**Background**

Housing companies and small employers want drivers to charge electric cars at their own parking space, paying by card. They need a wall-mounted AC charger with a Type 2 socket, for one car at a time. Drivers bring their own lead. The charger hangs outdoors beside the space, where passers-by can reach it.

**Goals**

- 230 V, single phase, 32 A without a break, with at most 12 W lost inside.
- Takes IEC 62196-2 Type 2 plugs with at most 100 N. It locks the plug within 1 s and holds it against a 100 N pull.
- Starts on a 13.56 MHz card held 20 mm from the front, and shows its state by light.
- The socket's hinged lid opens at least 90° with at most 10 N. When open it pulls shut with at least 2 N at its free edge, and it survives a 30 N push there.
- One person hangs it without opening the case. No screw on the front.

**Constraints**

- 20,000 a year, at a factory cost of at most €140.
- At most 370 mm high with its cable entry, 135 mm wide and 120 mm off the wall with the lid shut.
- At most 2 kg without the supply cable.
- IP54 with the lid shut. Plastics near mains parts must be self-extinguishing (V-0).
- The supply is a three-core 6 mm² cable, 16.5 mm across, from below. Its free end is joined in a box on the wall.
- A 40 A breaker stands upstream. The charger must withstand a 3 kA fault behind it.
- It trips at 30 mA AC or 6 mA DC leakage.

# The design

**What the brief asks of the structure**

At 32 A, 12 W allows 12 / 32² = 11.7 mΩ for both poles together, before the electronics take their share. A 100 N pull at the socket, 102.5 mm above the case's centre, is the main load on the mounting. The lid's worst case is 30 N at its free edge while open.

**1. The socket faces forward, at the top**

A socket in the underside would drain by itself. But side by side, its 96 mm bezel and the cable gland's 34 mm seat take 130 of the 135 mm allowed, which leaves 5 mm for two 3 mm walls. Set diagonally they fit, but the supply cable then hangs within 25 mm of the bezel, in the way of the driver's hand. So the socket goes in the front. The power board lies below it on the case floor, then the relay, then the cable entry. From the bezel's face to the last crimp guard the socket is 65 mm deep, with about 30 mm behind it for the wires' loops. The case is 120 x 320 x 82 mm.

**2. A moulded case**

Cast aluminium with the same 3 mm wall would add about 0.44 kg (0.095 m² x 3 mm, at 2.7 against 1.15 g/cm³). That uses nearly all the mass allowance, and the case would have to be earthed. PC-ABS V0 insulates and needs no machining or, in a UV-stabilised grade, paint, which serves the cost limit. At 20,000 a year the mould is justified. The body has 3° of draft on its sides, and its shallow grooves run along the pull. Slides form the ports and side recesses.

**3. Charging current stays off the board**

Tracks 20 mm wide in 70 µm copper on both faces give 2.8 mm² per pole. They would lose twice as much per millimetre as 6 mm² wire and take 40 of the board's 92 mm. Instead a bought two-pole 40 A relay with screw terminals stands on the floor, and 6 mm² wires run from it to the socket. Live passes both sensing rings and neutral only the leakage ring. Earth is unswitched and passes neither. The two current paths hold 0.6 m of wire: 0.6 x 3.3 mΩ/m x 32² = 2.0 W.

A three-way clamp grips the socket's wires between the rings and the cover, so lifting the cover doesn't pull on the lugs.

**4. Socket contacts that mate in order**

The insulator is PA6-GF30 V0. Its power sleeves are silvered phosphor bronze, bored 5.7 mm for 6 mm pins. The earth sleeve stands 2.5 mm further forward and the pilots 2 mm further back, so earth mates first and the pilots last. The closest collars are 5.2 mm apart.

**5. Water is led out of the socket**

Rain in the open socket runs into a gutter that falls 2.4° forward, and slots under the contacts drain their cavities into the well. A 4 mm hole leads it into the hollow bezel, in front of the sealed cover, and a notch lets it out below.

The cover's 4 mm sponge cord is pinched in a groove and pressed to 2.8 mm, a squeeze of 30%. Bosses with brass inserts stand on the six screw posts and set that gap, so screw torque doesn't. The socket gasket goes from 2 to 1.35 mm. A membrane vent evens the pressure.

**6. A lock that holds without current**

A solenoid must either stay powered through the charge or carry a latch of its own. A small catalogue gear motor with a moulded rack and pinion holds by gear friction, and costs less than a finished lock actuator. The 4 mm stainless pin moves 6 mm and ends 5.6 mm inside the well. At the motor's 50 rpm, 76° of pinion takes 0.25 s without load. A 100 N pull at the middle of the exposed pin bends it to 100 x 2.8 / 6.28 = 45 MPa.

**7. The lid: spring against room**

The flap turns on a 3 mm pin and opens 100°. A double torsion spring in 0.9 mm wire fits inside its knuckle, and two magnets hold the flap shut. Wire of 0.8 mm in the same room, wound 40° with the flap shut, would give about 114 N mm when it is fully open. At the free edge, 87.5 mm from the axis, that is only 1.3 N, or 0.7 N too little. The 0.9 mm wire gives about 1.5 N mm per degree and needs only 25° of preload: 1.5 x (25 + 100) = 188 N mm, and 188 / 87.5 = 2.1 N. Each half of the spring carries 94 N mm, so its stress is 32 x 94 / (π x 0.9³) = 1,313 MPa, or about 1,480 MPa with the factor of 1.13 for the coil's curvature. Such wire breaks at about 1,900 MPa, so the fatigue life must be worked out, and a life test has to confirm it. The spring's pull on the open lid must be measured too, because friction in the hinge could use up the spare 0.1 N. If either falls short, the knuckle must grow to take a larger spring.

Two heels stop the flap under the bezel's floor, about 7 mm from the axis. A 30 N push puts 30 x 87.5 / 7 = 375 N on them. The flat hinge causes this load, and whether the parts bear it isn't yet known: the stress in the 5 mm wide heels and the bezel's 1.8 mm roofs over them has to be calculated, and both made thicker if it is too high.

**8. Hung first, screwed second**

Screws through the case back would need seals, and the case would have to be opened on site. A 2 mm galvanised plate goes on the wall instead. Two shoulder studs drop 3 mm into its holes, and two M4 screws enter from the sides. A 100 N pull at the socket puts 100 x 219.5 / 209 = 105 N on the upper fixing line. The cover's own six screws enter from behind, out of reach while the unit hangs.

**9. Light and card behind a plain front**

One front board carries the LEDs and the card antenna. Its face is 13 mm behind the front, and only plastic and air lie between. Its wings pass the socket to light an arc on each side.

**Making**

- Body, cover, bezel, flap, light parts, insulator, retainer, lock housing, pinion, saddle and wire clamp: injection moulded, with cored bosses and, on all but the pinion, draft.
- Rack: moulded round the lock pin, which is cold headed from wire with a rolled groove.
- Fascia: routed from hard-coated PC sheet; inside corners suit a 3 mm cutter.
- Contacts: turned, slit and plated.
- Wall plate and earth terminals: progressive die, with bend radii of at least one thickness.
- Flap spring: formed from wire.
- Flat seals: die-cut. Cover gasket and lip seal: compression moulded.
- Bought: relay, sensors, motor, switch, button, gland, vent, magnets, O-rings, inserts, cable and screws.

**Assembly**

1. Set the inserts in the cover; bond on fascia and light guide.
2. Bond the arc lenses and one magnet into the bezel. Fit the seal, the other magnet and the spring to the flap, set it in the bezel and press in the hinge pin.
3. Thread the socket's wires through retainer and wire seal, crimp the contacts, load the insulator and add the lock.
4. Screw socket and bezel together through the cover; add front board and gasket.
5. Fit board, relay, gland, vent, button and studs to the body.
6. Thread the supply cable, screw down its lugs, then tighten saddle and gland.
7. Stand the cover open on the body's top end; pass live and neutral through their rings, screw down the three lugs and close the wire clamp.
8. Plug the leads, close the case and test it.
9. On site, fix the plate, hang the unit and drive the side screws.

**Check against the brief**

- Size: met. 331 mm high with the gland (limit 370), 120 wide (135), 105 off the wall (120).
- Mass: about 1.5 kg by estimate; to be tested by weighing.
- 32 A and 12 W: estimated at 9 W; to be tested.
- Plug force of 100 N: to be tested.
- Lock within 1 s: 0.25 s without load; to be tested under load.
- 100 N on the locked plug: pin at 45 MPa; the whole path to be tested.
- Card at 20 mm: to be tested.
- State shown by light: met, by a line and two arcs.
- Lid angle: met, 100° against 90°. Opening force: about 4 N by estimate; to be tested.
- Lid closing force of 2 N: 188 / 87.5 = 2.1 N when fully open, by estimate and before friction; to be tested.
- 30 N on the open lid: not shown. It puts about 375 N on the heels; stress to be calculated, then to be tested.
- Hung unopened, no front screws: met.
- IP54: to be tested.
- Outdoor use: not shown. Sunlight ages unpainted PC-ABS and PC, so UV-stabilised V0 grades must be specified for body, cover, bezel and flap, and tested by weathering.
- V-0 plastics near mains: body, cover, socket insulator, retainer and clamps are V0 grades. The thermistors' epoxy and the wire seal's silicone, which touch the contacts, and the gland's PA6 have no stated grade; to be tested.
- Supply cable: met. The M25 gland takes 13 to 18 mm, and the cable is 16.5 mm across.
- 3 kA fault: to be tested. The thin mains leads to the board bear about 30,000 A²s, and the breaker may let through about 26,000, so the margin is small.
- Leakage trip: the sensor is rated 30 mA AC and 6 mA DC; to be tested.
- €140 at 20,000 a year: not costed; parts, moulds and labour are to be priced before release. The unpainted moulded case, catalogue lock motor and stamped plate serve it.
- Neutral weld: to be tested. A weld on the relay's neutral pole alone puts no voltage on the output. So before each charge the power board is to put a small, isolated DC voltage across that open pole, through a high resistance and the leads that it has on both sides. The leads are drawn, but the circuit isn't in the model yet and must be designed. A weld shorts this voltage, and the charger must then refuse to start, because that guards against shock. During a charge the closed pole must read as shorted, which proves the leads. The charger can't be released until it has refused to start with the pole bridged.

design.py (build123d, millimetres) builds the pieces and their assembly, and ends with product, the parts list, where each made piece names the folder of its shop programs. Its other words: bodies: what moves as one, the first standing still; joins: how the copies of a body hold; joints: a tree, each at 0 in the pose drawn; holds_by: the pair that keeps a setting, or hand, or load; stops: copies that meet at the end of a range; couples: gears, screws, belts and cables; followers: pushed along until they touch; springs: their two ends; order: each copy with the way it comes from, and how far; show: about six seconds of the product at work; stands: false if it is held, hung or bolted down; mounted: what a wall, door or bench holds; in_place: wound, tied or threaded where it sits; yearly: how many are made in a year; spec: the ratings, loads, sizes and flows of such a product; harnesses: wires and cables with their ends, holds and runs, cut to length. Part 1 of 3:

FILE: design.py
"""Wall-mounted 7 kW AC vehicle charger with a Type 2 socket, plug lock and card reader.

Pieces are drawn as seen from the front: x to the right, y up, z out from the back of the case.
"""
import math

from build123d import *


# Case. Its outlines share four corner centres, so each one is given by its corner radius.
CORNER_X, CORNER_Y = 26, 126
DEPTH, WAIST_Z = 82, 60
RIM_R, WAIST_R, RIM_WALL = 34, 28, 2.3
WALL, WALL_DRAFT, DRAFT = 3, 3, 0.6
GROOVES, GROOVE_W, GROOVE_DEPTH, GROOVE_END = 314, 2, 0.5, 23
MOUNT_HEIGHT = 464.7
FASCIA_T, FASCIA_R, BEZEL_CLEAR, OPENING_R = 2, 29.8, 0.9, 3
LINE_Y, LINE_L, LINE_W = -10.5, 72, 3
COVER_T, COVER_R = 2.5, 31.1
COVER_Z = DEPTH - FASCIA_T
INSIDE_Z = COVER_Z - COVER_T
SEAL_R, SEAL_CORD, SEAL_GAP, SEAL_GROOVE, TONGUE = 26, 4, 2.8, 3.6, 1.6  # the groove pinches the sponge cord
WEEP_D, WEEP_Z = 3, 75  # drains the gutter round the seal
POSTS = [(s * x, y) for x, y in ((24, 140), (39.5, 10), (39.5, -118)) for s in (-1, 1)]
POST_D, POST_Z, POST_CAP, POST_HOLE, POST_SEAL_T = 12.6, 62, 3.5, 4.6, 1
INSERT_HOLE, INSERT_L = 5.6, 8  # for M4 heat-set inserts, knurled 6.3
BOSS_D, PILOT_D, CLEAR_D = 6.2, 2.5, 3.2  # for 2.9 thread-forming screws
ROOT_R, SHUT_OFF = 0.8, 4  # blend at the roots of walls and bosses; lean of faces on which the mould shuts

# Ports in the side walls: way out, place along the wall, height, thread, seat across, radius of seat and of inner pad.
RIGHT, LEFT, BELOW = (1, 0, 0), (-1, 0, 0), (0, -1, 0)
BUTTON = dict(way=RIGHT, along=44, z=47.7, thread=19, seat=23, outer=26.5, inner=23.4)
GLAND = dict(way=BELOW, along=-18, z=42, thread=25, seat=34, outer=25.8, inner=22)  # M25 x 1.5 gland hole
VENT = dict(way=BELOW, along=13, z=42, thread=12, seat=20, outer=26.3, inner=23.2)
PORTS = [BUTTON, GLAND, VENT]
PORT_PLAY, WASHER_T, WASHER_GAP = 0.25, 1.2, 1
CABLE_D, BUTTON_TRAVEL = 16.5, 2
EARTH_TAG_T, TAG_REACH, BUTTON_L, BUTTON_PITCH = 0.5, 16, 24, 8
SADDLE_Y, SADDLE_SPAN, SADDLE_BORE, SADDLE_W, SADDLE_T, SADDLE_GAP = -130, 29, 15.5, 8, 2.8, 2.5
CABLE_DROP = [(GLAND["along"], -172), (-14.5, -220), (-1.5, -281), (15.5, -342), (39, -402), (73.5, -460)]
SHEATH_END, CORES = SADDLE_Y + 7, {"L": (-2.6, 1.5), "N": (2.6, 1.5), "PE": (0, -3)}
SADDLE_SCREWS = [(GLAND["along"] + s * SADDLE_SPAN / 2, SADDLE_Y) for s in (-1, 1)]

# Wall plate
EAR_Y, EAR_Z, RECESS_D, RECESS_R = 92, 14, 10.5, 19
EAR_R, EAR_W = 16.5, 13
EARS = [(RIGHT, EAR_Y), (LEFT, EAR_Y)]
PLATE_T, BAR_W, SPINE_W, BAR_END, SPINE_END = 2, 34, 44, 11.5, -127
STUDS, STUD_D, STUD_HEAD, STUD_L, HANG_HOLE = [(0, EAR_Y), (0, -117)], 5, 10, 10, 11
HANG_DROP = (HANG_HOLE - STUD_D) / 2
HANG_HOLES = [(x, y + HANG_DROP) for x, y in STUDS]
DIMPLES, DIMPLE_D, DIMPLE_H, WALL_HOLE = [(-21, EAR_Y), (21, EAR_Y), (0, -92)], 11, 4.5, 5.5
COLLAR_H, EAR_PLAY, SPRUE_HOLE = 1.7, 0.45, 12

# Bezel and flap, about the socket's axis, z from their face
SOCKET_Y, BEZEL_R, BEZEL_FLAT, BEZEL_H, BEZEL_WALL = 102.5, 48, 46, 18.5, 2.2
FLAP_R, TAB_W, TAB_END, FLAP_GAP, FLAP_T, FLAP_SEAT, TAB_BLEND = 36.3, 28.4, 47, 0.7, 3, 5, 2.5
FLAP_EDGE, NECK_T = 1.2, 4.5
SCALLOP_L, SCALLOP_DEPTH, SCALLOP_R = 11, 3, 15
HINGE_Y, KNUCKLE_R, HINGE_D, HINGE_L = 40.5, 5, 3, 45
ARC_R, ARC_W, ARC_ANGLE = 42.8, 2.8, 49
TONGUE_GAP, TONGUE_L, TONGUE_BLEND, SPRING_ROOM_R, SPRING_ROOM_W, OPEN_ANGLE = 6, 4.5, 0.6, 3.6, 18, 100
POCKET_REACH, POCKET_DEPTH, THRUST_PAD = 5.75, 13.9, 0.45
HEEL_W, HEEL_REACH, HEEL_ROOF, HEEL_BACK = 5, 8.2, 1.8, (5.6, -6.2)  # about the hinge's axis
MAGNET_AT, MAGNET_D, MAGNET_T, MAGNET_GAP = [(0, -37)], 6, 2, 0.4
NOTCH_W, NOTCH_H = 6, 4  # drains the bezel
WIRE_D, COIL_R, COIL_PITCH, COIL_TURNS, PRELOAD = 0.9, 3, 0.95, 7, 25
LEG_L, LEG_ANGLE, LOOP_L, LOOP_R, LOOP_ANGLE = 4, 3, 7.2, 1.2, 16
COIL_ANGLE = 360 * COIL_TURNS + 180 - LEG_ANGLE - LOOP_ANGLE
LIP_BORE_R, LIP_R, LIP_T, LIP_H, LIP_GAP = 21.5, 28.6, 0.85, 2.3, 1.8
ARBOR_D, ARBOR_L, KNURL_D, KNURL_L, POINT_L = 4.5, 17, 3.15, 7, 2
STEM_D, STEMS = 3.6, [(-ARC_R, 0), (ARC_R, 0)]
FACE_Z = COVER_Z + BEZEL_H

# Socket, z from its rim. Mating face: IEC 62196-2 Type 2 female
WELL_D, WELL_FLAT, WELL_DEPTH, TUBE_SETBACK = 51.8, 18.9, 35.5, 8
POLES = {"L": (16, 0), "N": (-16, 0), "PE": (0, 0)}
PILOTS = {"CP": (-8, 11.2), "PP": (8, 11.2)}
SPARES = [(-8, -13.9), (8, -13.9)]
POWER = dict(tube=13.8, pin=6, bore=5.7, relief=6.2, sleeve=8.4, collar=10.4, barrel=5.6, core=3.6, slit=0.8, root=7, cavity=8.9)
PILOT = dict(tube=9.3, pin=3, bore=2.7, sleeve=4.6, collar=6.8, barrel=3.3, core=1.2, slit=0.6, root=4, cavity=5.5)
CONTACT_L, EARTH_LEAD, PILOT_LAG, COLLAR_L, BARREL_L, CRIMP_DEPTH, MOUTH = 29.5, 2.5, 2, 2.5, 12, 9, 0.35
BAND_L, RAMP_L, RELIEF_END = 3, 1, 17.5
WELL_LEAD, WELL_CORNER, TUBE_LEAD = 1.5, 1.8, 0.7
SLOT_W, SLOT_OPEN, SLOT_RIB, GUTTER_D, GUTTER_Y, GUTTER_FALL, DRAIN_D, DRAIN_Z = 1.8, 2, 4.6, 9, -22.9, 2.4, 4, -10.5
SOCKET_R, SOCKET_WALL, SOCKET_BACK, FLANGE_T = 29, 2.6, -45, 3
FLANGE_W, FLANGE_H, GASKET_T, GASKET_GAP, MAT_T, MAT_GAP = 95.4, 63, 2, 1.35, 2, 1.6
SOCKET_BOSS_D, BOSS_SEAT_D, BOSS_SEAT = 8, 6.6, 1.15
RETAINER_T, RIB_T, RIB_H, GUARD_L, PROBE_D, PROBE_L = 2.5, 1.8, 7, 11, 3, 10
FRAME_W, FRAME_H, HORN_X, HORN_NECK, HORN_HEAD = 34, 42, 25.4, 3, 4.2  # a horn at each top corner takes a cable tie
PROBE_OFFSET = (POWER["barrel"] + PROBE_D) / 2
PROBES = [(x + math.copysign(PROBE_OFFSET, x), y) for x, y in (POLES["L"], POLES["N"])]
SOCKET_SCREWS = [(i * 33, j * 23.5) for i in (-1, 1) for j in (-1, 1)]
RETAINER_SCREWS = [(i * 21, j * 13.3) for i in (-1, 1) for j in (-1, 1)]
RIM_Z = FACE_Z - FLAP_T - LIP_GAP
FLANGE_FRONT = INSIDE_Z - GASKET_GAP - RIM_Z
FLANGE_BACK = FLANGE_FRONT - FLANGE_T
RETAINER_Z = SOCKET_BACK - MAT_GAP
HORN_Y, HORN_Z = (FRAME_H - RIB_T) / 2, RETAINER_Z - RETAINER_T - RIB_H - 2.3  # the leads lie along the back of the top rib

# Plug lock, about the socket's axis, z from the pin's axis
LOCK_Z, PIN_D, PIN_L, PIN_BURIED, LOCK_TRAVEL, GUIDE_TOP = -26, 4, 22, 8, 6, 25.5
PIN_LEAD, PIN_GROOVE_D, PIN_GROOVE = 0.6, 3.3, (3, 4.8)
MODULE, TEETH, BACKLASH, RACK_X, PINION_Y = 0.5, 18, 0.08, 4, 35
PITCH_R = MODULE * TEETH / 2
PINION_AT = (RACK_X + PITCH_R, PINION_Y)
LOCK_WALL, LOCK_FLOOR, LOCK_PLATE, LOCK_W = 1.6, -4.2, 2, 30
RACK_STOP, RACK_L, RACK_T, RACK_LUG = GUIDE_TOP + 0.1 + LOCK_WALL, 9.6, 6, (8.6, 2)
RACK_FOOT = RACK_STOP + LOCK_TRAVEL
RACK_TOP = RACK_FOOT + RACK_L
LOCK_SCREWS = [(-21.5, 26), (21.5, 26)]
SHAFT_D, SHAFT_L, SHAFT_FLAT, FLAT_FROM, HUB_D, HUB_GRIP, PINION_W = 3, 9, 1, 2, 5.6, 0.04, 5
MOTOR_HOLES, MOTOR_L, MOTOR_TAG, CAN_TIE = [(0, -4.5), (0, 4.5)], 24, 2, (-6.2, 0, -16)
SWITCH_AT, SWITCH_HOLES, SWITCH_T, PLUNGER_X, PLUNGER_TRAVEL = (-9.2, 30.7), [(-2, -1.5), (2, -1.5)], 2.7, 2, 2
SWITCH_W, SWITCH_LEADS, LEAD_SLOT = 8.2, 2, 3.4

# Boards
PCB_T, BOARD_Z, FRONT_Z = 1.6, 10, 67.4
BOARD_TOP = BOARD_Z + PCB_T
BOARD_W, BOARD_Y0, BOARD_Y1 = 92, -57, 78
BOARD_SCREWS = [(s * 40, y) for y in (-51, -6, 72) for s in (-1, 1)]
TERMINALS = [(-34, y) for y in (-35.5, -19.5)]  # earth, in and out
TERMINAL_T, TERMINAL_W, TERMINAL_L, TERMINAL_H, TAG_W, TAG_L, TAG_HOLE = 1.2, 10, 19, 8, 2.4, 3.2, 2.9
TAGS = [(i * (TERMINAL_L - TERMINAL_T) / 2, j * (TERMINAL_W - TAG_W) / 2) for i in (-1, 1) for j in (-1, 1)]
CLINCH_HOLE, CLINCH_LAND, CONICAL_T = 5.4, (14, 12), 1
LUG_T, LUG_Z = 1, BOARD_TOP + TERMINAL_H  # ring lugs DIN 46234 4-6
RELAY_LUGS, EARTH_LUGS = (180, 180, 0, -20), (155, -12)  # in and out: each is turned to point past what stands before it
LOAD_RING = dict(at=(-16, 17), w=23.8, t=11.1, high=12, bore=9.5, pins=[(-7.6, 0), (7.6, 0)])
LEAK_RING = dict(at=(-10, 45.5), w=30, t=12, high=16, bore=14, pins=[(x, 0) for x in (-6, -2, 2, 6)])
RING_HOLE, EARTH_HOLE = 1, 2
PLUGS = {"front": (-39, 46), "socket": (-25, 72), "lock": (25, 72), "button": (38, 26), "earth": (32, 32),
         "mains": (-15, -47.2), "sense": (-9, -13), "coil": (7, -2)}
FRONT_W, FRONT_Y0, WING_W, WING_Y0, WING_Y1, FRONT_NOTCH = 64, -113, 94, 60, 109, 31.5
FRONT_SCREWS = [(s * 26, y) for y in (52, -58) for s in (-1, 1)]
FRONT_PLUG, LIGHT_Z, CARD_Y = (-9, 46), 71, -89

# Two-pole power relay, which alone switches the charging current; it stands on the floor below the board
RELAY_AT, RELAY_L, RELAY_W, RELAY_H, RELAY_SPAN, RELAY_FOOT = (-12, -76), 52, 35, 27, 60, 2.5
RELAY_SCREWS = [(RELAY_AT[0] + s * RELAY_SPAN / 2, RELAY_AT[1]) for s in (-1, 1)]
POLE_X, POLE_Y, BARRIER_T, BARRIER_H = {"L": -15.5, "N": 3.5}, 9.5, 1.6, 10
LANDS, LAND, LAND_Z = [(x, s * POLE_Y) for s in (-1, 1) for x in POLE_X.values()], (12, 11, 6), RELAY_H + 1
BLADE, BLADE_X, COIL_X, COIL_SPAN = (0.8, 6.3, 8), 5.6, 20, 12  # DIN 46244 6.3 x 0.8
SMALL_BLADE, BUTTON_BLADE = (0.5, 4.8, 7), (0.5, 2.8, 6.5)  # DIN 46244 4.8 and 2.8 x 0.5: no 12 V lead fits a mains blade

# Clamp that keeps the cover's pull on the socket's three 5.5 wires off the sensing rings
CLAMP_AT, CLAMP_Z, CLAMP_SPAN, CLAMP_W, CLAMP_T, CLAMP_GAP, CLAMP_SEAT = (-6, 83), 23, 30, 9, 2.2, 0.5, 1
CLAMP_BORE, CLAMP_WAYS = 5.1, {"PE": -7, "L": 0, "N": 7}
CLAMP_HOLES = [(s * CLAMP_SPAN / 2, 0) for s in (-1, 1)]
CLAMP_SCREWS = [(CLAMP_AT[0] + x, CLAMP_AT[1]) for x, _ in CLAMP_HOLES]

CENTRE = [(0, 0)]
ON_BASE = (Align.CENTER, Align.CENTER, Align.MIN)
UNDER = (Align.CENTER, Align.CENTER, Align.MAX)
ABOVE = (Align.CENTER, Align.MIN)
ALONG_Y = Rot(-90, 0, 0)
CUT = Mode.SUBTRACT


def slope(angle):
    return math.tan(math.radians(angle))


def wall_r(z):
    """Corner radius of the body's outside at that height."""
    return WAIST_R - (WAIST_Z - z) * slope(WALL_DRAFT)


def up(z):
    return Plane.XY.offset(z)


def down(z):
    """Sketch plane that looks toward the back of the case (its x is mirrored)."""
    return Plane((0, 0, z), (-1, 0, 0), (0, 0, -1))


def side(way, along, z):
    """Plane whose z runs out through a side wall, from the line of the corner centres."""
    origin = (way[0] * CORNER_X, along, z) if way[0] else (along, -CORNER_Y, z)
    return Plane(origin, (-way[1], way[0], 0), way)


def port_plane(way, along, z, **_):
    """A port leans by the draft of the pad on which its nut bears."""
    plane = side(way, along, z)
    return Plane(plane.origin, plane.x_dir, plane.z_dir - Vector(0, 0, slope(DRAFT)))


def on_socket(places):
    return [(x, y + SOCKET_Y) for x, y in places]


def cone(d, z0, z1, places=CENTRE, draft=DRAFT, mode=Mode.ADD):
    """Round bosses or holes, d across at z0 and narrowing toward z1 (widening, if the draft is negative)."""
    length = abs(z1 - z0)
    with Locations(*[Pos(x, y, z0) * Rot(0 if z1 > z0 else 180, 0, 0) for x, y in places]):
        if draft:
            Cone(d / 2, d / 2 - length * slope(draft), length, align=ON_BASE, mode=mode)
        else:
            Cylinder(d / 2, length, align=ON_BASE, mode=mode)


def rod(d, z0, z1, places=CENTRE, mode=Mode.ADD):
    cone(d, z0, z1, places, 0, mode)


def boss(d, tip, foot, places, blend=ROOT_R):
    """Drafted bosses, d across at the tip and blended into the wall at their foot."""
    high = abs(tip - foot)
    r = d / 2 + (high - blend) * slope(DRAFT)
    with BuildPart(mode=Mode.PRIVATE) as one:
        with BuildSketch(Plane.XZ):
            with BuildLine():
                Polyline((r, blend), (d / 2, high), (0, high), (0, 0), (r + blend, 0))
                RadiusArc((r + blend, 0), (r, blend), blend)
            make_face()
        revolve()
    with Locations(*[Pos(x, y, foot) * Rot(0 if tip > foot else 180, 0, 0) for x, y in places]):
        add(one.part)


def blend_root(part, z, r=ROOT_R):
    """Rounds the inside corners that the last feature has made at height z."""
    fillet(part.edges(Select.LAST).filter_by_position(Axis.Z, z - 0.01, z + 0.01), r)


def outline(r):
    return RectangleRounded(2 * (CORNER_X + r), 2 * (CORNER_Y + r), r)


SECTION = Plane.XZ.shift_origin((CORNER_X, 0, 0))


def round_case(section):
    """Carries a section, drawn as (corner radius, z), all round the case."""
    with BuildPart(mode=Mode.PRIVATE) as ring:
        extrude(section, CORNER_Y, dir=(0, 1, 0))
        corner, axis = section.moved(Pos(0, CORNER_Y)), Axis((CORNER_X, CORNER_Y, 0), (0, 0, 1))
        revolve(corner.faces(), axis, 90)
        extrude(corner.rotate(axis, 90), CORNER_X, dir=LEFT)
        mirror(about=Plane.YZ)
        mirror(about=Plane.XZ)
    add(ring.part)


def make_groove():
    """Cutter for one groove, at a corner centre and looking along x: deepest at the waist, running out toward the wall."""
    top = WAIST_Z - 0.4
    start, end = Vector(wall_r(top) - GROOVE_DEPTH, 0, top), Vector(wall_r(GROOVE_END) + 0.02, 0, GROOVE_END)
    with BuildPart() as p:
        with BuildSketch(up(top)):
            Polygon((start.X, 0), (start.X + 0.55, -0.55 * GROOVE_W), (start.X + 0.55, 0.55 * GROOVE_W), align=None)
        extrude(amount=(end - start).length, dir=end - start)
    return p.part


def make_ear_box():
    """Closed box behind a screw recess, and the rooms in it: a pocket for the plate's ear and a core under the recess."""
    with BuildPart() as box:
        with BuildSketch(up(1)), Locations((EAR_R - 3.5, 0)):
            RectangleRounded(12.5, EAR_W + 2 * HANG_DROP + 6.5, 2)
        extrude(amount=EAR_Z + 8.5, taper=DRAFT)
        with BuildSketch(Plane.YZ.offset(EAR_R)):
            with Locations((0, EAR_Z)):
                Circle(RECESS_D / 2 + 2.4)
            Polygon((-7.9, 1), (7.9, 1), (7.6, EAR_Z), (-7.6, EAR_Z), align=None)
        extrude(amount=wall_r(1) - 1.5 - EAR_R)
        # A patch of the floor, into which the box is blended
        with BuildSketch(up(WALL)), Locations((EAR_R - 2, 0)):
            Rectangle(20, 2 * EAR_W + 4)
        extrude(amount=-1)
        fillet(box.faces().filter_by(Plane.XY).sort_by_distance((0, 0, WALL))[0].inner_wires()[0].edges(), ROOT_R)
    with BuildPart() as rooms:
        with BuildSketch():
            with Locations((EAR_R + EAR_PLAY - 3.75, 0)):
                RectangleRounded(7.5, EAR_W + 2 * HANG_DROP + 1.6, 0.5)
        extrude(amount=EAR_Z + 7, taper=DRAFT)
        with BuildSketch(), Locations((RECESS_R + 1.6, 0)):
            RectangleRounded(3.2, RECESS_D, 1)
        extrude(amount=EAR_Z - RECESS_D / 2 - 2.4, taper=DRAFT)
    return box.part, rooms.part


def make_recess():
    """Screw recess and its hole, along z."""
    with BuildPart() as p:
        cone(RECESS_D, RECESS_R, WAIST_R, draft=-1)
        rod(4.5, EAR_R - 1, RECESS_R)
    return p.part


def make_port(thread, seat, outer, inner, **_):
    """Flat seat and hole for a threaded fitting, along z."""
    with BuildPart() as p:
        cone(seat, outer, WAIST_R + 1, draft=-3)
        cone(thread + PORT_PLAY, inner - 0.1, outer, draft=-1.2)
    return p.part


def make_weep():
    with BuildPart() as p:
        cone(WEEP_D, RIM_R - 4, RIM_R + 6, draft=-1.2)
    return side(BELOW, 0, WEEP_Z) * p.part


def make_wire_ways():
    """The clamp's three bores, along y; they flare both ways, so that no edge bites the silicone."""
    r, reach, flare = CLAMP_BORE / 2, CLAMP_W / 2 + 1, 0.6
    with BuildPart() as way:
        with BuildSketch():
            with BuildLine():
                ThreePointArc((r + flare, -reach), (r, 0), (r + flare, reach))
                Polyline((r + flare, reach), (0, reach), (0, -reach), (r + flare, -reach))
            make_face()
        revolve(axis=Axis.Y)
    return [Pos(x, 0) * way.part for x in CLAMP_WAYS.values()]


def make_body():
    back, mouth = wall_r(0), RIM_R - RIM_WALL
    tongue_z, gutter_z, cradle_z = INSIDE_Z - SEAL_GAP, WAIST_Z + 5, GLAND["z"] - SADDLE_GAP
    ear_places = [Pos(side(way, along, 0).origin) * Rot(0, 0, math.degrees(math.atan2(way[1], way[0]))) for way, along in EARS]
    groove, (ear_box, ear_rooms) = make_groove(), make_ear_box()
    with BuildSketch() as waist:
        outline(WAIST_R)
    path, grooves = waist.wire(), []
    for k in range(GROOVES):
        at = path.position_at(k / GROOVES)
        centre = Vector(max(-CORNER_X, min(CORNER_X, at.X)), max(-CORNER_Y, min(CORNER_Y, at.Y)))
        grooves.append(Pos(centre) * Rot(0, 0, math.degrees(math.atan2(at.Y - centre.Y, at.X - centre.X))))
    with BuildSketch(SECTION) as section:
        with BuildLine():
            Polyline((15, WALL), (15, 0), (back, 0), (WAIST_R, WAIST_Z))
            ThreePointArc((WAIST_R, WAIST_Z), (RIM_R - 1.7, WAIST_Z + 9), (RIM_R - 0.2, DEPTH - 4))
            Polyline((RIM_R - 0.2, DEPTH - 4), (RIM_R, DEPTH), (mouth, DEPTH), (mouth - 0.2, DEPTH - 4))
            ThreePointArc((mouth - 0.2, DEPTH - 4), (mouth - 1.5, WAIST_Z + 10), (WAIST_R + 0.2, gutter_z))
            Polyline((WAIST_R + 0.2, gutter_z), (SEAL_R + TONGUE / 2 + 0.15, gutter_z), (SEAL_R + TONGUE / 2, tongue_z),
                     (SEAL_R - TONGUE / 2, tongue_z), (WAIST_R - WALL, WAIST_Z), (wall_r(WALL) - WALL, WALL), (15, WALL))
        make_face()
        for x, z, r in ((back, 0, 2.5), (wall_r(WALL) - WALL, WALL, 1), (RIM_R, DEPTH, 1.5), (WAIST_R, WAIST_Z, 1.2),
                        (WAIST_R + 0.2, gutter_z, 0.6), (SEAL_R + TONGUE / 2, gutter_z, 0.6)):
            fillet(section.vertices().sort_by_distance((x, z, 0))[0], r)
    with BuildPart() as p:
        round_case(section.sketch)
        with BuildSketch():
            outline(15)
        extrude(amount=WALL)
        # Ribs under the relay, and the web of the cable cradle
        with BuildSketch(up(WALL)), Locations(RELAY_AT), GridLocations(RELAY_L - 12, 0, 2, 1):
            SlotOverall(RELAY_W - 3, 1.8, rotation=90)
        extrude(amount=BOARD_Z - WALL, taper=DRAFT)
        blend_root(p, WALL)
        with BuildSketch(up(WALL)), Locations((GLAND["along"], SADDLE_Y)):
            SlotOverall(SADDLE_SPAN, 2.8)
        extrude(amount=cradle_z - WALL, taper=DRAFT)
        blend_root(p, WALL)
        # Screw posts, each tied to the wall by a rib
        for x, y in POSTS:
            way = Vector(0, 1) if y > CORNER_Y else Vector(math.copysign(1, x), 0)
            with BuildSketch(Plane((x, y, 1), way, (0, 0, 1))):
                Polygon((5, -1.25), (9.5, -1.25), (9.5, 1.25), (5, 1.25), align=None)
            with BuildSketch(Plane((x, y, WAIST_Z - 6), way, (0, 0, 1))):
                Polygon((5, -0.65), (12.5, -0.65), (12.5, 0.65), (5, 0.65), align=None)
            loft(ruled=True)
        boss(POST_D, POST_Z, WALL, POSTS)
        cone(8.6, POST_Z - POST_CAP, 0, POSTS, -DRAFT, CUT)
        rod(POST_HOLE, POST_Z - POST_CAP, POST_Z, POSTS, CUT)
        # Bosses for board and relay
        boss(BOSS_D, BOARD_Z, WALL, BOARD_SCREWS + RELAY_SCREWS)
        cone(PILOT_D, BOARD_Z, WALL - 0.7, BOARD_SCREWS + RELAY_SCREWS, mode=CUT)
        # The cradle's two bosses are cored from behind and end short of the saddle
        boss(7.5, cradle_z, WALL, SADDLE_SCREWS, 1.2)
        cone(3, cradle_z, cradle_z - 14, SADDLE_SCREWS, mode=CUT)
        cone(4.4, 0, cradle_z - 16.5, SADDLE_SCREWS, mode=CUT)
        with Locations(Pos(GLAND["along"], SADDLE_Y, GLAND["z"]) * Rot(90, 0, 0)):
            Cylinder(SADDLE_BORE / 2, 5, mode=CUT)
        # A second cradle takes the socket's wires; their clamp is screwed home on its bosses, which are cored too
        with BuildSketch(up(WALL)), Locations(CLAMP_AT):
            SlotOverall(CLAMP_SPAN, 2.8)
        extrude(amount=CLAMP_Z - CLAMP_GAP - WALL, taper=DRAFT)
        blend_root(p, WALL)
        boss(BOSS_D, CLAMP_Z + CLAMP_SEAT, WALL, CLAMP_SCREWS, 1)
        cone(PILOT_D, CLAMP_Z + CLAMP_SEAT, CLAMP_Z - 7.5, CLAMP_SCREWS, mode=CUT)
        cone(3.4, 0, CLAMP_Z - 10, CLAMP_SCREWS, mode=CUT)
        with Locations((*CLAMP_AT, CLAMP_Z)):
            add(make_wire_ways(), mode=CUT)
        # Blind bosses for the hanging studs, and pockets for the wall plate's ears
        boss(8.4, STUD_L + 3, WALL, STUDS)
        cone(3.4, 0, STUD_L + 1, STUDS, mode=CUT)
        with Locations(*ear_places):
            add(ear_box)
            add(ear_rooms, mode=CUT)
        with Locations(*[side(way, along, EAR_Z) for way, along in EARS]):
            add(make_recess(), mode=CUT)
        # Flat pads inside the ports
        for port in PORTS:
            r, foot = port["seat"] / 2 + 1, WAIST_Z - (WAIST_R - WALL - port["inner"]) / slope(WALL_DRAFT) - port["z"] - 7
            with BuildSketch(port_plane(**port).offset(port["inner"])):
                Circle(r)
                Polygon((-r - 0.5, foot), (r + 0.5, foot), (r, 0), (-r, 0), align=None)
            pad = extrude(amount=4, mode=Mode.PRIVATE)
            with BuildSketch(up(1)):
                outline(wall_r(1) - 1.5)
            add(pad & extrude(amount=WAIST_Z + 2, taper=-WALL_DRAFT, mode=Mode.PRIVATE))
            with Locations(port_plane(**port)):
                add(make_port(**port), mode=CUT)
        add(make_weep(), mode=CUT)
        with Locations(*grooves):
            add(groove, mode=CUT)
    return p.part


def make_cover():
    """z from its front, where the fascia is bonded."""
    inner, outer, under = SEAL_R - SEAL_GROOVE / 2, SEAL_R + SEAL_GROOVE / 2, -COVER_T
    with BuildSketch(SECTION) as section:
        Polygon((15, under), (inner - 1.6, under), (inner - 1.45, under - 8), (inner - 0.1, under - 8), (inner, under),
                (outer, under), (outer + 0.1, under - 7), (outer + 1.45, under - 7), (outer + 1.6, under), (COVER_R - 0.05, under),
                (COVER_R, 0), (COVER_R - 0.05, FASCIA_T), (FASCIA_R + 0.2, FASCIA_T), (FASCIA_R + 0.15, 0), (15, 0), align=None)
        fillet(section.vertices().group_by(Axis.Y)[-1], 0.45)
    with BuildPart() as p:
        round_case(section.sketch)
        with BuildSketch():
            outline(15)
        extrude(amount=under)
        cone(2 * INSERT_HOLE, POST_Z - COVER_Z, under, POSTS, -DRAFT)
        cone(INSERT_HOLE, POST_Z - COVER_Z, under, POSTS, mode=CUT)
        cone(BOSS_D, FRONT_Z + PCB_T - COVER_Z, under, FRONT_SCREWS, -DRAFT)
        cone(PILOT_D, FRONT_Z + PCB_T - COVER_Z, under, FRONT_SCREWS, mode=CUT)
        cone(2 * SOCKET_R + 1.2, 0, under, on_socket(CENTRE), -DRAFT, CUT)
        rod(CLEAR_D, under, 0, on_socket(SOCKET_SCREWS), CUT)
        rod(BOSS_SEAT_D, -BOSS_SEAT, 0, on_socket(SOCKET_SCREWS), CUT)
        rod(STEM_D + 0.4, under, 0, on_socket(STEMS), CUT)
        with BuildSketch(up(under)), Locations((0, LINE_Y)):
            SlotOverall(LINE_L, LINE_W, rotation=90)
        extrude(amount=COVER_T, taper=DRAFT, mode=CUT)
    return p.part


def make_fascia():
    with BuildPart() as p:
        with BuildSketch():
            outline(FASCIA_R)
            with Locations((0, LINE_Y)):
                SlotOverall(LINE_L, LINE_W, rotation=90, mode=CUT)
            with BuildSketch(mode=CUT) as opening, Locations((0, SOCKET_Y)):
                bezel_outline(BEZEL_CLEAR)
                fillet(opening.vertices().group_by(Axis.Y)[-1], OPENING_R)
        extrude(amount=FASCIA_T)
    return p.part


def make_cover_gasket():
    with BuildSketch(SECTION) as cord, Locations((SEAL_R, 0)):
        Circle(SEAL_CORD / 2)
    with BuildPart() as p:
        round_case(cord.sketch)
    return p.part


def make_light_guide():
    """z from the face that is bonded to the inside of the cover."""
    with BuildPart() as p:
        with BuildSketch(down(0)):
            SlotOverall(LINE_L + 6, LINE_W + 6, rotation=90)
        extrude(amount=1.5, taper=1)
        for plane, length in ((up(0), DEPTH - 0.4 - INSIDE_Z), (down(0), INSIDE_Z - LIGHT_Z)):
            with BuildSketch(plane):
                SlotOverall(LINE_L - 0.4, LINE_W - 0.4, rotation=90)
            extrude(amount=length, taper=2)
    return p.part


def bezel_outline(grow):
    Circle(BEZEL_R + grow)
    with Locations((0, BEZEL_FLAT + grow)):
        Rectangle(2 * BEZEL_R, 10, align=ABOVE, mode=CUT)


def arc_slot(width, turn=0):
    with BuildLine(mode=Mode.PRIVATE) as arc:
        CenterArc((0, 0), ARC_R, turn - ARC_ANGLE / 2, ARC_ANGLE)
    SlotArc(arc.edge(), width)


def tab_roots(sketch):
    return [v for v in sketch.vertices() if FLAP_R / 2 < abs(v.Y) < HINGE_Y - 1]


def make_flap_room(grow):
    """The flap's recess with its hinge and finger pockets, or (grown by a wall) the plastic round them."""
    with BuildPart() as p:
        with BuildSketch(down(0)) as seat:
            Circle(FLAP_R + FLAP_GAP + grow)
            Rectangle(TAB_W + 2 * (FLAP_GAP + grow), 120)
            fillet(tab_roots(seat), TAB_BLEND - FLAP_GAP)
        extrude(amount=FLAP_SEAT + grow, taper=DRAFT)
        for y0, y1, depth in ((HINGE_Y - POCKET_REACH - grow, 60, POCKET_DEPTH), (-60, grow - 43, 10)):
            with BuildSketch(down(0)), Locations((0, y0)):
                Rectangle(TAB_W + 2 * (FLAP_GAP + grow), y1 - y0, align=ABOVE)
            extrude(amount=depth + grow, taper=DRAFT)
    return p.part


def make_hinge_bore():
    """The hinge pin's seat in the bezel's right half, and the wider way in."""
    with BuildPart() as p:
        rod(HINGE_D, 0, HINGE_L / 2)
        cone(HINGE_D + 0.6, HINGE_L / 2 - 1, 35, draft=-1)
    return p.part.moved(Pos(0, HINGE_Y, -KNUCKLE_R) * Rot(0, 90, 0))


def make_arc_slots():
    with BuildPart() as p:
        with BuildSketch(up(-BEZEL_WALL)):
            arc_slot(ARC_W + 0.15)
            arc_slot(ARC_W + 0.15, 180)
        extrude(amount=BEZEL_WALL)
    return p.part


def make_bezel_windows():
    """Two windows under the flap's seat, whose roofs stop its heels, and the drain notch in the skirt."""
    high = BEZEL_H - KNUCKLE_R - HEEL_ROOF
    with BuildPart() as p:
        with BuildSketch(up(high - BEZEL_H)), Locations((0, HINGE_Y - HEEL_REACH - 0.4)), GridLocations(TAB_W - HEEL_W + 0.2, 0, 2, 1):
            Rectangle(HEEL_W + 0.75, HEEL_REACH - KNUCKLE_R + 0.1, align=ABOVE)
        extrude(amount=-high, taper=-SHUT_OFF)
        with BuildSketch(up(-BEZEL_H)), Locations((0, -BEZEL_R)):
            Rectangle(NOTCH_W, 4 * BEZEL_WALL)
        extrude(amount=NOTCH_H, taper=3)
    return p.part


def make_bezel():
    with BuildPart() as p:
        with BuildSketch(up(-BEZEL_H)):
            bezel_outline(0.3)
        extrude(amount=BEZEL_H, taper=1)
        with BuildPart(mode=CUT):
            with BuildSketch(up(-BEZEL_H)):
                bezel_outline(0.3 - BEZEL_WALL)
            extrude(amount=BEZEL_H - BEZEL_WALL, taper=1)
            add(make_flap_room(BEZEL_WALL), mode=CUT)
            with BuildSketch(down(0)), Locations((0, HINGE_Y + 2)):
                Rectangle(2 * BEZEL_R, 9)
            extrude(amount=KNUCKLE_R + 3, taper=1, mode=CUT)
        cone(SOCKET_BOSS_D, -BEZEL_H, -1, SOCKET_SCREWS, -DRAFT)
        cone(PILOT_D, -BEZEL_H, -BEZEL_WALL, SOCKET_SCREWS, mode=CUT)
        cone(MAGNET_D + 3, -FLAP_SEAT, -FLAP_SEAT - MAGNET_T - 1.5, MAGNET_AT)
        # A wall behind each heel's window carries its roof
        with BuildSketch(down(-FLAP_SEAT)), Locations((0, HINGE_Y - HEEL_REACH - 1)), GridLocations(TAB_W - HEEL_W, 0, 2, 1):
            Rectangle(HEEL_W + 5.2, 3)
        extrude(amount=POCKET_DEPTH - FLAP_SEAT, taper=DRAFT)
        add([make_flap_room(0), make_bezel_windows()], mode=CUT)
        rod(MAGNET_D + 0.1, -FLAP_SEAT - MAGNET_T, -FLAP_SEAT, MAGNET_AT, CUT)
        fillet(p.edges().group_by(Axis.Z)[-1], 0.5)
        cone(2 * SOCKET_R + 0.8, -FLAP_SEAT, -FLAP_SEAT - BEZEL_WALL - 1, draft=-1, mode=CUT)
        add(make_arc_slots(), mode=CUT)
        bore = make_hinge_bore()
        add([bore, bore.mirror(Plane.YZ)], mode=CUT)
    return p.part


def make_arc_lens():
    """z from the bezel's inside: arc in front, then a flange, a fan and a stem that reaches the LED."""
    with BuildPart() as p:
        with BuildSketch(down(0)):
            arc_slot(ARC_W - 0.3, 180)
        extrude(amount=13, taper=DRAFT)
        with BuildSketch(Plane.YZ):
            Polygon((-18, 0), (0, -12), (18, 0), align=None)
        extrude(amount=BEZEL_R, mode=Mode.INTERSECT)
        with BuildSketch():
            arc_slot(ARC_W + 1.8)
        extrude(amount=-1.2)
        with BuildSketch():
            arc_slot(ARC_W)
        extrude(amount=BEZEL_WALL)
        cone(STEM_D + 0.2, 0, LIGHT_Z - FACE_Z + BEZEL_WALL, STEMS[1:])
    return p.part


def make_scallop():
    tilt = math.degrees(math.atan2(SCALLOP_DEPTH, SCALLOP_L))
    with BuildPart() as p, Locations(Pos(0, SCALLOP_L - TAB_END) * Rot(tilt, 0, 0) * Pos(0, 0, SCALLOP_R) * Rot(90, 0, 0)):
        Cylinder(SCALLOP_R, 30)
    return p.part


def make_heel_gap():
    """The room between the flap's heels, which widens toward their tips."""
    with BuildPart() as p:
        with BuildSketch(down(-KNUCKLE_R)), Locations((0, HINGE_Y)):
            Rectangle(TAB_W - 2 * HEEL_W, 4 * KNUCKLE_R)
        extrude(amount=2 * KNUCKLE_R, taper=-SHUT_OFF)
    return p.part


def make_flap():
    heel = [Vector(-reach, -HEEL_ROOF).rotate(Axis.Z, OPEN_ANGLE) for reach in (KNUCKLE_R + 0.2, HEEL_REACH)]
    with BuildPart() as p:
        with BuildSketch() as face:
            Circle(FLAP_R)
            with Locations((0, -TAB_END)):
                Rectangle(TAB_W, TAB_END + HINGE_Y, align=ABOVE)
            fillet(face.vertices().group_by(Axis.Y)[0], 4)
        extrude(amount=-FLAP_T)
        chamfer([e for e in p.edges().group_by(Axis.Z)[0].filter_by(GeomType.CIRCLE) if e.radius > 10], FLAP_T - FLAP_EDGE)
        with BuildSketch() as blended:
            add(face.sketch)
            fillet(tab_roots(blended), TAB_BLEND)
        extrude(amount=-FLAP_EDGE)
        # Thick neck and knuckle with a thrust pad at each end, hollowed for the spring
        with BuildSketch(Plane.YZ), Locations((HINGE_Y, -KNUCKLE_R)):
            Circle(KNUCKLE_R)
            Polygon((0, KNUCKLE_R), (-12, KNUCKLE_R), (-12, KNUCKLE_R - FLAP_T), (-8.5, KNUCKLE_R - NECK_T), (0, KNUCKLE_R - NECK_T), align=None)
        extrude(amount=TAB_W / 2, both=True)
        with Locations(Pos(0, HINGE_Y, -KNUCKLE_R) * Rot(0, 90, 0)):
            Cylinder(HINGE_D, TAB_W + 2 * THRUST_PAD)
        with BuildSketch(Plane.YZ), Locations((HINGE_Y, -KNUCKLE_R)):
            Circle(SPRING_ROOM_R)
            Polygon((-5.1, KNUCKLE_R - FLAP_T), (-5.3, -6), (6, -6), (6, 0), (0, 0), (0, KNUCKLE_R - FLAP_T), align=None)
        room = extrude(amount=SPRING_ROOM_W / 2 + 1, both=True, mode=Mode.PRIVATE)
        with BuildSketch(up(-2 * KNUCKLE_R)), Locations((0, HINGE_Y)):
            Rectangle(SPRING_ROOM_W + 0.2, 14)
        add(room & extrude(amount=2 * KNUCKLE_R, taper=DRAFT, mode=Mode.PRIVATE), mode=CUT)
        # Heels, which swing under the bezel's floor and lie flat on it when the flap is open
        with BuildPart():
            with BuildSketch(Plane.YZ), Locations((HINGE_Y, -KNUCKLE_R)):
                Polygon((0, 0), (0, -KNUCKLE_R), *heel, HEEL_BACK, (KNUCKLE_R, 0), align=None)
            extrude(amount=TAB_W / 2, both=True)
            add(make_heel_gap(), mode=CUT)
            # A tongue on each heel takes a leg of the spring, whose loop passes between the two
            with BuildSketch(down(-KNUCKLE_R)), Locations((0, HINGE_Y)):
                Rectangle(TAB_W - HEEL_W, KNUCKLE_R, align=ABOVE)
                RectangleRounded(SPRING_ROOM_W + 0.2, 2 * SPRING_ROOM_R, TONGUE_BLEND, mode=CUT)
                Rectangle(TONGUE_GAP, KNUCKLE_R, align=ABOVE, mode=CUT)
            extrude(amount=TONGUE_L, taper=DRAFT)
        with Locations(Pos(0, HINGE_Y, -KNUCKLE_R) * Rot(0, 90, 0)):
            Cylinder(HINGE_D / 2 + 0.1, 2 * TAB_W, mode=CUT)
        # Rib that centres the lip seal
        cone(2 * LIP_BORE_R, -FLAP_T, -FLAP_T - 1)
        cone(2 * LIP_BORE_R - 2.6, -FLAP_T, -FLAP_T - 1, draft=-DRAFT, mode=CUT)
        # Pad that rests on the bezel, the seat of the catch's magnet, and the finger scallop
        with BuildSketch(Plane.YZ):
            Polygon((-TAB_END + 0.3, -FLAP_SEAT), (-40, -FLAP_SEAT), (-34, -FLAP_T), (-TAB_END, -FLAP_T), align=None)
        extrude(amount=10, both=True)
        cone(MAGNET_D + 3, -FLAP_EDGE, MAGNET_GAP - FLAP_SEAT, MAGNET_AT)
        rod(MAGNET_D + 0.1, -FLAP_SEAT, MAGNET_GAP + MAGNET_T - FLAP_SEAT, MAGNET_AT, CUT)
        add(make_scallop(), mode=CUT)
    return p.part


def make_flap_seal():
    """Thin lip, drawn unbent, that the spring can shut on the socket's rim; z from the flap's inside."""
    lean = Vector(-1, 0).rotate(Axis.Z, 78)
    root, tip = Vector(LIP_BORE_R + 1.4, -0.3), Vector(LIP_R, -LIP_H - LIP_T * lean.Y)
    heel = root + lean * LIP_T
    with BuildPart() as p:
        with BuildSketch(Plane.XZ):
            Polygon((LIP_BORE_R, 0), (LIP_BORE_R, heel.Y), heel, tip + lean * LIP_T, tip, root, (root.X, 0), align=None)
        revolve()
    return p.part


def spring_point(angle, x, along=0):
    """On the coil at that angle (from +y toward -z), or so far on along its tangent."""
    a = math.radians(angle)
    return Vector(x, COIL_R * math.cos(a) - along * math.sin(a), -COIL_R * math.sin(a) - along * math.cos(a))


COIL_END = LOOP_R + COIL_PITCH * COIL_ANGLE / 360
LEG_TIP = spring_point(-LEG_ANGLE, COIL_END, LEG_L)
LOOP_TIP = spring_point(180 + LOOP_ANGLE, 0, -LOOP_L - LOOP_R)


def make_flap_spring():
    """Double torsion spring about x: its loop bears on the bezel and its legs on the flap."""
    with BuildPart() as p:
        with BuildLine():
            loop = [spring_point(180 + LOOP_ANGLE, x, -along) for x, along in ((-LOOP_R, 0), (-LOOP_R, LOOP_L), (LOOP_R, LOOP_L), (LOOP_R, 0))]
            Line(*loop[:2])
            ThreePointArc(loop[1], LOOP_TIP, loop[2])
            Line(*loop[2:])
        with BuildSketch(Plane(loop[0], z_dir=loop[1] - loop[0])):
            Circle(WIRE_D / 2)
        sweep()
        root = spring_point(-LEG_ANGLE, COIL_END)
        with BuildPart():
            with BuildSketch(Plane.YZ.offset(LOOP_R - WIRE_D / 2 - 0.02)):
                Circle(COIL_R + WIRE_D / 2 + 0.02)
                Circle(COIL_R - WIRE_D / 2 - 0.02, mode=CUT)
            extrude(amount=COIL_END - LOOP_R + WIRE_D + 0.04)
            with BuildSketch(Plane(root, z_dir=LEG_TIP - root)):
                Circle(WIRE_D / 2)
            extrude(amount=LEG_L)
            mirror(about=Plane.YZ)
    return p.part


def flange_outline():
    RectangleRounded(FLANGE_W, FLANGE_H, 13)
    Circle(SOCKET_R + 6)


def well_outline(grow):
    with BuildSketch(mode=Mode.PRIVATE) as well:
        Circle(WELL_D / 2 + grow)
        with Locations((0, WELL_FLAT + grow)):
            Rectangle(WELL_D + 20, 20, align=ABOVE, mode=CUT)
        fillet(well.vertices().group_by(Axis.Y)[-1], WELL_CORNER + grow)
    add(well.sketch)


# Contact size, places, and where the pin's guide hole ends, 1 before the sleeve
CAVITIES = [(size, places, SOCKET_BACK + CONTACT_L + lead + 1) for size, places, lead in (
    (POWER, [POLES["L"], POLES["N"], *SPARES], 0), (POWER, [POLES["PE"]], EARTH_LEAD), (PILOT, list(PILOTS.values()), -PILOT_LAG))]


def make_lock_bore():
    """The lock pin's hole and the seat of its O-ring, along y."""
    with BuildPart() as p:
        rod(PIN_D + 0.2, WELL_FLAT - 1, GUIDE_TOP)
        rod(PIN_D + 2.4, GUIDE_TOP - 2.1, GUIDE_TOP + 1)
    return p.part.moved(Pos(0, 0, LOCK_Z) * Rot(-90, 0, 0))

def make_drain():
    """Hole from the well's gutter into the bezel, outside the sealed case."""
    with BuildPart() as p:
        cone(DRAIN_D, -GUTTER_Y, SOCKET_R + 12, draft=-1.2)
    return p.part.moved(Pos(0, 0, DRAIN_Z) * Rot(90, 0, 0))


def make_drain_slots():
    """A slot under each cavity, which opens into the well at the foot of its tube."""
    with BuildPart() as p:
        with BuildSketch(up(SOCKET_BACK)):
            for size, places, _ in CAVITIES:
                with Locations(*places):
                    Rectangle(SLOT_W, size["tube"] / 2 + 0.6, rotation=180, align=ABOVE)
        extrude(amount=SLOT_OPEN - WELL_DEPTH - SOCKET_BACK, taper=DRAFT)
    return p.part


def make_insulator():
    floor = -WELL_DEPTH - SOCKET_WALL
    with BuildPart() as p:
        with BuildSketch(up(FLANGE_BACK)):
            flange_outline()
        extrude(amount=FLANGE_T)
        boss(2 * SOCKET_R, 0, FLANGE_FRONT, CENTRE, 1.2)
        with BuildSketch(down(FLANGE_BACK)):
            well_outline(SOCKET_WALL + 0.1)
        extrude(amount=FLANGE_BACK - floor, taper=DRAFT)
        blend_root(p, FLANGE_BACK, 1)
        with BuildSketch(down(FLANGE_BACK)), Locations((0, WELL_FLAT)):
            Rectangle(PIN_D + 5.4, GUIDE_TOP - WELL_FLAT + 0.05, align=ABOVE)
        extrude(amount=FLANGE_BACK - LOCK_Z + 4.6, taper=DRAFT)
        # Well with a lead-in and a gutter that falls forward; the segment over its flat is cored
        for grow, depth, draft in ((0.2 + WELL_LEAD, WELL_LEAD + 0.5, 45), (0.2, WELL_DEPTH, DRAFT)):
            with BuildSketch(down(0)):
                well_outline(grow)
            extrude(amount=depth, taper=draft, mode=CUT)
        blend_root(p, -WELL_DEPTH, 1)
        cone(GUTTER_D, 0, -WELL_DEPTH, [(0, GUTTER_Y)], GUTTER_FALL, CUT)
        with BuildSketch(down(0)) as segment:
            Circle(WELL_D / 2 + 0.2)
            with Locations((0, WELL_FLAT + SOCKET_WALL)):
                Rectangle(WELL_D, 10, align=ABOVE, mode=Mode.INTERSECT)
            fillet(segment.vertices(), 0.9)
        extrude(amount=-FLANGE_BACK - 2, taper=DRAFT, mode=CUT)
        for size, places, guide in CAVITIES:
            boss(size["tube"] - 0.3, -TUBE_SETBACK, -WELL_DEPTH, places)
            chamfer(p.edges(Select.LAST).group_by(Axis.Z)[-1], TUBE_LEAD)
            boss(size["tube"] - 0.15, SOCKET_BACK, floor, places)
            cone(SLOT_RIB, SOCKET_BACK, floor, [(x, y - size["tube"] / 2 + 0.6) for x, y in places], -DRAFT)
            cone(size["cavity"], guide, SOCKET_BACK, places, -0.8, CUT)
            rod(size["collar"] + 0.3, SOCKET_BACK, SOCKET_BACK + COLLAR_L, places, CUT)
            cone(size["pin"] + 0.7, guide, -TUBE_SETBACK, places, -DRAFT, CUT)
        cone(BOSS_D, floor, RETAINER_Z, RETAINER_SCREWS)
        cone(PILOT_D, RETAINER_Z, floor, RETAINER_SCREWS, mode=CUT)
        boss(BOSS_D - 0.2, LOCK_Z + LOCK_FLOOR, FLANGE_BACK, LOCK_SCREWS)
        cone(PILOT_D, LOCK_Z + LOCK_FLOOR, FLANGE_BACK, LOCK_SCREWS, mode=CUT)
        # Collars bear on the cover and set the gasket's squeeze
        rod(SOCKET_BOSS_D, FLANGE_FRONT, FLANGE_FRONT + GASKET_GAP, SOCKET_SCREWS)
        cone(CLEAR_D, FLANGE_BACK, FLANGE_FRONT + GASKET_GAP, SOCKET_SCREWS, -DRAFT, CUT)
        rod(STEM_D + 0.2, FLANGE_BACK, FLANGE_FRONT, STEMS, CUT)
        add([make_lock_bore(), make_drain_slots(), make_drain()], mode=CUT)
    return p.part


def make_socket_gasket():
    """Closed-cell sponge, tight on the stems of the arc lenses."""
    with BuildPart() as p:
        with BuildSketch():
            flange_outline()
            Circle(SOCKET_R + 1.2, mode=CUT)
            for d, places in ((SOCKET_BOSS_D, SOCKET_SCREWS), (STEM_D - 0.6, STEMS)):
                with Locations(*places):
                    Circle(d / 2, mode=CUT)
        extrude(amount=GASKET_T)
    return p.part


def make_wire_seal():
    """Tight on each contact's barrel; it also shuts the two spare cavities and the drain slots."""
    with BuildPart() as p:
        with BuildSketch():
            Polygon(POLES["N"], *[(x, y - SLOT_W) for x, y in SPARES], POLES["L"], PILOTS["PP"], PILOTS["CP"], align=None)
            offset(amount=POWER["tube"] / 2 + 0.2)
            for size, places in ((POWER, POLES), (PILOT, PILOTS)):
                with Locations(*places.values()):
                    Circle(size["barrel"] / 2 - 0.15, mode=CUT)
        extrude(amount=MAT_T)
    return p.part


def make_retainer():
    """z from the face that presses the wire seal; a guard tube covers each crimp, and holds a thermistor against those of L and N."""
    with BuildPart() as p:
        with BuildSketch():
            RectangleRounded(51, 46, 9)
        extrude(amount=-RETAINER_T)
        # Frame of ribs, which keeps the plate flat on the seal
        with BuildSketch(down(-RETAINER_T)):
            RectangleRounded(FRAME_W, FRAME_H, 3)
            with GridLocations(0, HORN_Y, 1, 2):
                RectangleRounded(FRAME_W - 2 * RIB_T, HORN_Y - RIB_T, 1.2, mode=CUT)
        extrude(amount=RIB_H, taper=DRAFT)
        blend_root(p, -RETAINER_T, RIB_T / 2)
        # The top rib runs on into two horns, whose heads keep the ties of the signal leads
        with BuildSketch(down(0)) as horns, Locations((0, HORN_Y)):
            span = 2 * HORN_X + HORN_NECK + RIB_T
            Rectangle(span, RIB_T + 0.3)
            with GridLocations(span, 0, 2, 1):
                Rectangle(RIB_T, HORN_HEAD)
            fillet(horns.vertices(), 0.45)
        extrude(amount=RETAINER_T + RIB_H, taper=DRAFT)
        boss(PROBE_D + 3.4, -GUARD_L - RETAINER_T, -RETAINER_T, PROBES)
        for size, places in ((POWER, POLES.values()), (PILOT, PILOTS.values())):
            boss(size["barrel"] + 3.8, -GUARD_L - RETAINER_T, -RETAINER_T, places)
            cone(size["barrel"] + 0.4, 0, -GUARD_L - RETAINER_T, places, -DRAFT, CUT)
        with BuildSketch(down(-RETAINER_T)), GridLocations(2 * POLES["L"][0] + PROBE_OFFSET, 0, 2, 1):
            SlotCenterToCenter(PROBE_OFFSET, PROBE_D + 0.1)
        extrude(amount=GUARD_L, taper=-DRAFT, mode=CUT)
        rod(CLEAR_D, -RETAINER_T, 0, RETAINER_SCREWS, CUT)
    return p.part


def make_contact(size, length):
    """Four-tine sleeve, bored under the pin's size so that the tines press; z from the back of its collar."""
    with BuildPart() as p:
        rod(size["sleeve"], 0, length)
        rod(size["collar"], 0, COLLAR_L)
        rod(size["barrel"], -BARREL_L, 0)
        with Locations((0, 0, length)):
            CounterSinkHole(size["bore"] / 2, size["bore"] / 2 + MOUTH, length - size["root"] + 1, 90)
        if "relief" in size:  # so that the pin bends the tines at their tips only
            with BuildSketch(Plane.XZ), Locations((0, length)):
                Polygon((0, -BAND_L), (0, -RELIEF_END), (size["relief"] / 2, -RELIEF_END), (size["relief"] / 2, -BAND_L - RAMP_L), (size["bore"] / 2, -BAND_L), align=None)
            revolve(mode=CUT)
        rod(size["core"], -BARREL_L, CRIMP_DEPTH - BARREL_L, mode=CUT)
        with BuildSketch(up(size["root"])):
            Rectangle(size["collar"], size["slit"])
            Rectangle(size["slit"], size["collar"])
        extrude(amount=length, mode=CUT)
    return p.part


def make_power_contact():
    return make_contact(POWER, CONTACT_L)


def make_earth_contact():
    return make_contact(POWER, CONTACT_L + EARTH_LEAD)


def make_pilot_contact():
    return make_contact(PILOT, CONTACT_L - PILOT_LAG)


def make_lock_housing():
    """Guides the rack, stops it both ways, keeps the O-ring in its seat and carries motor and switch."""
    room, high = RACK_TOP - RACK_STOP, FLANGE_BACK - LOCK_Z - 0.3 - LOCK_FLOOR
    with BuildPart() as p:
        with BuildSketch(up(LOCK_FLOOR - LOCK_PLATE)), Locations((0, RACK_STOP + room / 2)):
            RectangleRounded(LOCK_W + 2 * LOCK_WALL, room + 2 * LOCK_WALL, 2.6)
        extrude(amount=high + LOCK_PLATE, taper=DRAFT)
        with BuildSketch(up(LOCK_FLOOR + high)), Locations((0, RACK_STOP + room / 2)):
            RectangleRounded(LOCK_W + 0.2, room + 0.16, 1.1)
        extrude(amount=-high, taper=DRAFT, mode=CUT)
        blend_root(p, LOCK_FLOOR)
        with BuildSketch(up(LOCK_FLOOR)):
            for x, y in LOCK_SCREWS:
                SlotCenterPoint((x * 0.78, y + 1.8), (x, y), BOSS_D + 0.6)
        extrude(amount=-LOCK_PLATE)
        with BuildSketch(Plane.XZ.offset(-GUIDE_TOP)):
            Circle(PIN_D / 2 + 0.15)
            Polygon((-2.15, 0), (2.15, 0), (2.3, high), (-2.3, high), align=None)
        extrude(amount=-LOCK_WALL - 0.3, mode=CUT)
        # Two rails under the rack, rib behind it
        with BuildSketch(up(LOCK_FLOOR)), Locations((0.2, RACK_STOP - 0.1)), GridLocations(RACK_T - 2, 0, 2, 1):
            Rectangle(1.4, room + 0.2, align=ABOVE)
        extrude(amount=-LOCK_FLOOR - RACK_T / 2 - 0.15, taper=DRAFT)
        with BuildSketch(up(LOCK_FLOOR)), Locations((-RACK_T / 2 - 0.85, RACK_STOP - 0.5)):
            Rectangle(1.5, LOCK_TRAVEL + 1.8, align=ABOVE)
        extrude(amount=-LOCK_FLOOR + PIN_D / 2, taper=DRAFT)
        # Pad for the switch
        with BuildSketch(up(LOCK_FLOOR)), Locations((SWITCH_AT[0] - 0.5, SWITCH_AT[1] - 1.6)):
            Rectangle(11.6, 4.6)
        extrude(amount=-LOCK_FLOOR - SWITCH_T / 2, taper=DRAFT)
        # Slot in which the switch's leads turn to the back, clear of the rack and of the case's post
        with BuildSketch(up(LOCK_FLOOR - LOCK_PLATE)), Locations((-LOCK_W / 2 - LOCK_WALL, SWITCH_AT[1] + SWITCH_LEADS)):
            RectangleRounded(2 * LOCK_WALL + 2, LEAD_SLOT, 0.8)
        extrude(amount=high + LOCK_PLATE, taper=-DRAFT, mode=CUT)
        cone(1.2, -SWITCH_T / 2, LOCK_FLOOR - LOCK_PLATE, [(SWITCH_AT[0] + x, SWITCH_AT[1] + y) for x, y in SWITCH_HOLES], mode=CUT)
        rod(4.1, LOCK_FLOOR - LOCK_PLATE, LOCK_FLOOR, [PINION_AT], CUT)
        rod(HUB_D + 0.6, LOCK_FLOOR - 0.5, LOCK_FLOOR, [PINION_AT], CUT)
        rod(1.8, LOCK_FLOOR - LOCK_PLATE, LOCK_FLOOR, [(PINION_AT[0] + x, PINION_Y + y) for x, y in MOTOR_HOLES], CUT)
        rod(CLEAR_D, LOCK_FLOOR - LOCK_PLATE, LOCK_FLOOR, LOCK_SCREWS, CUT)
    return p.part
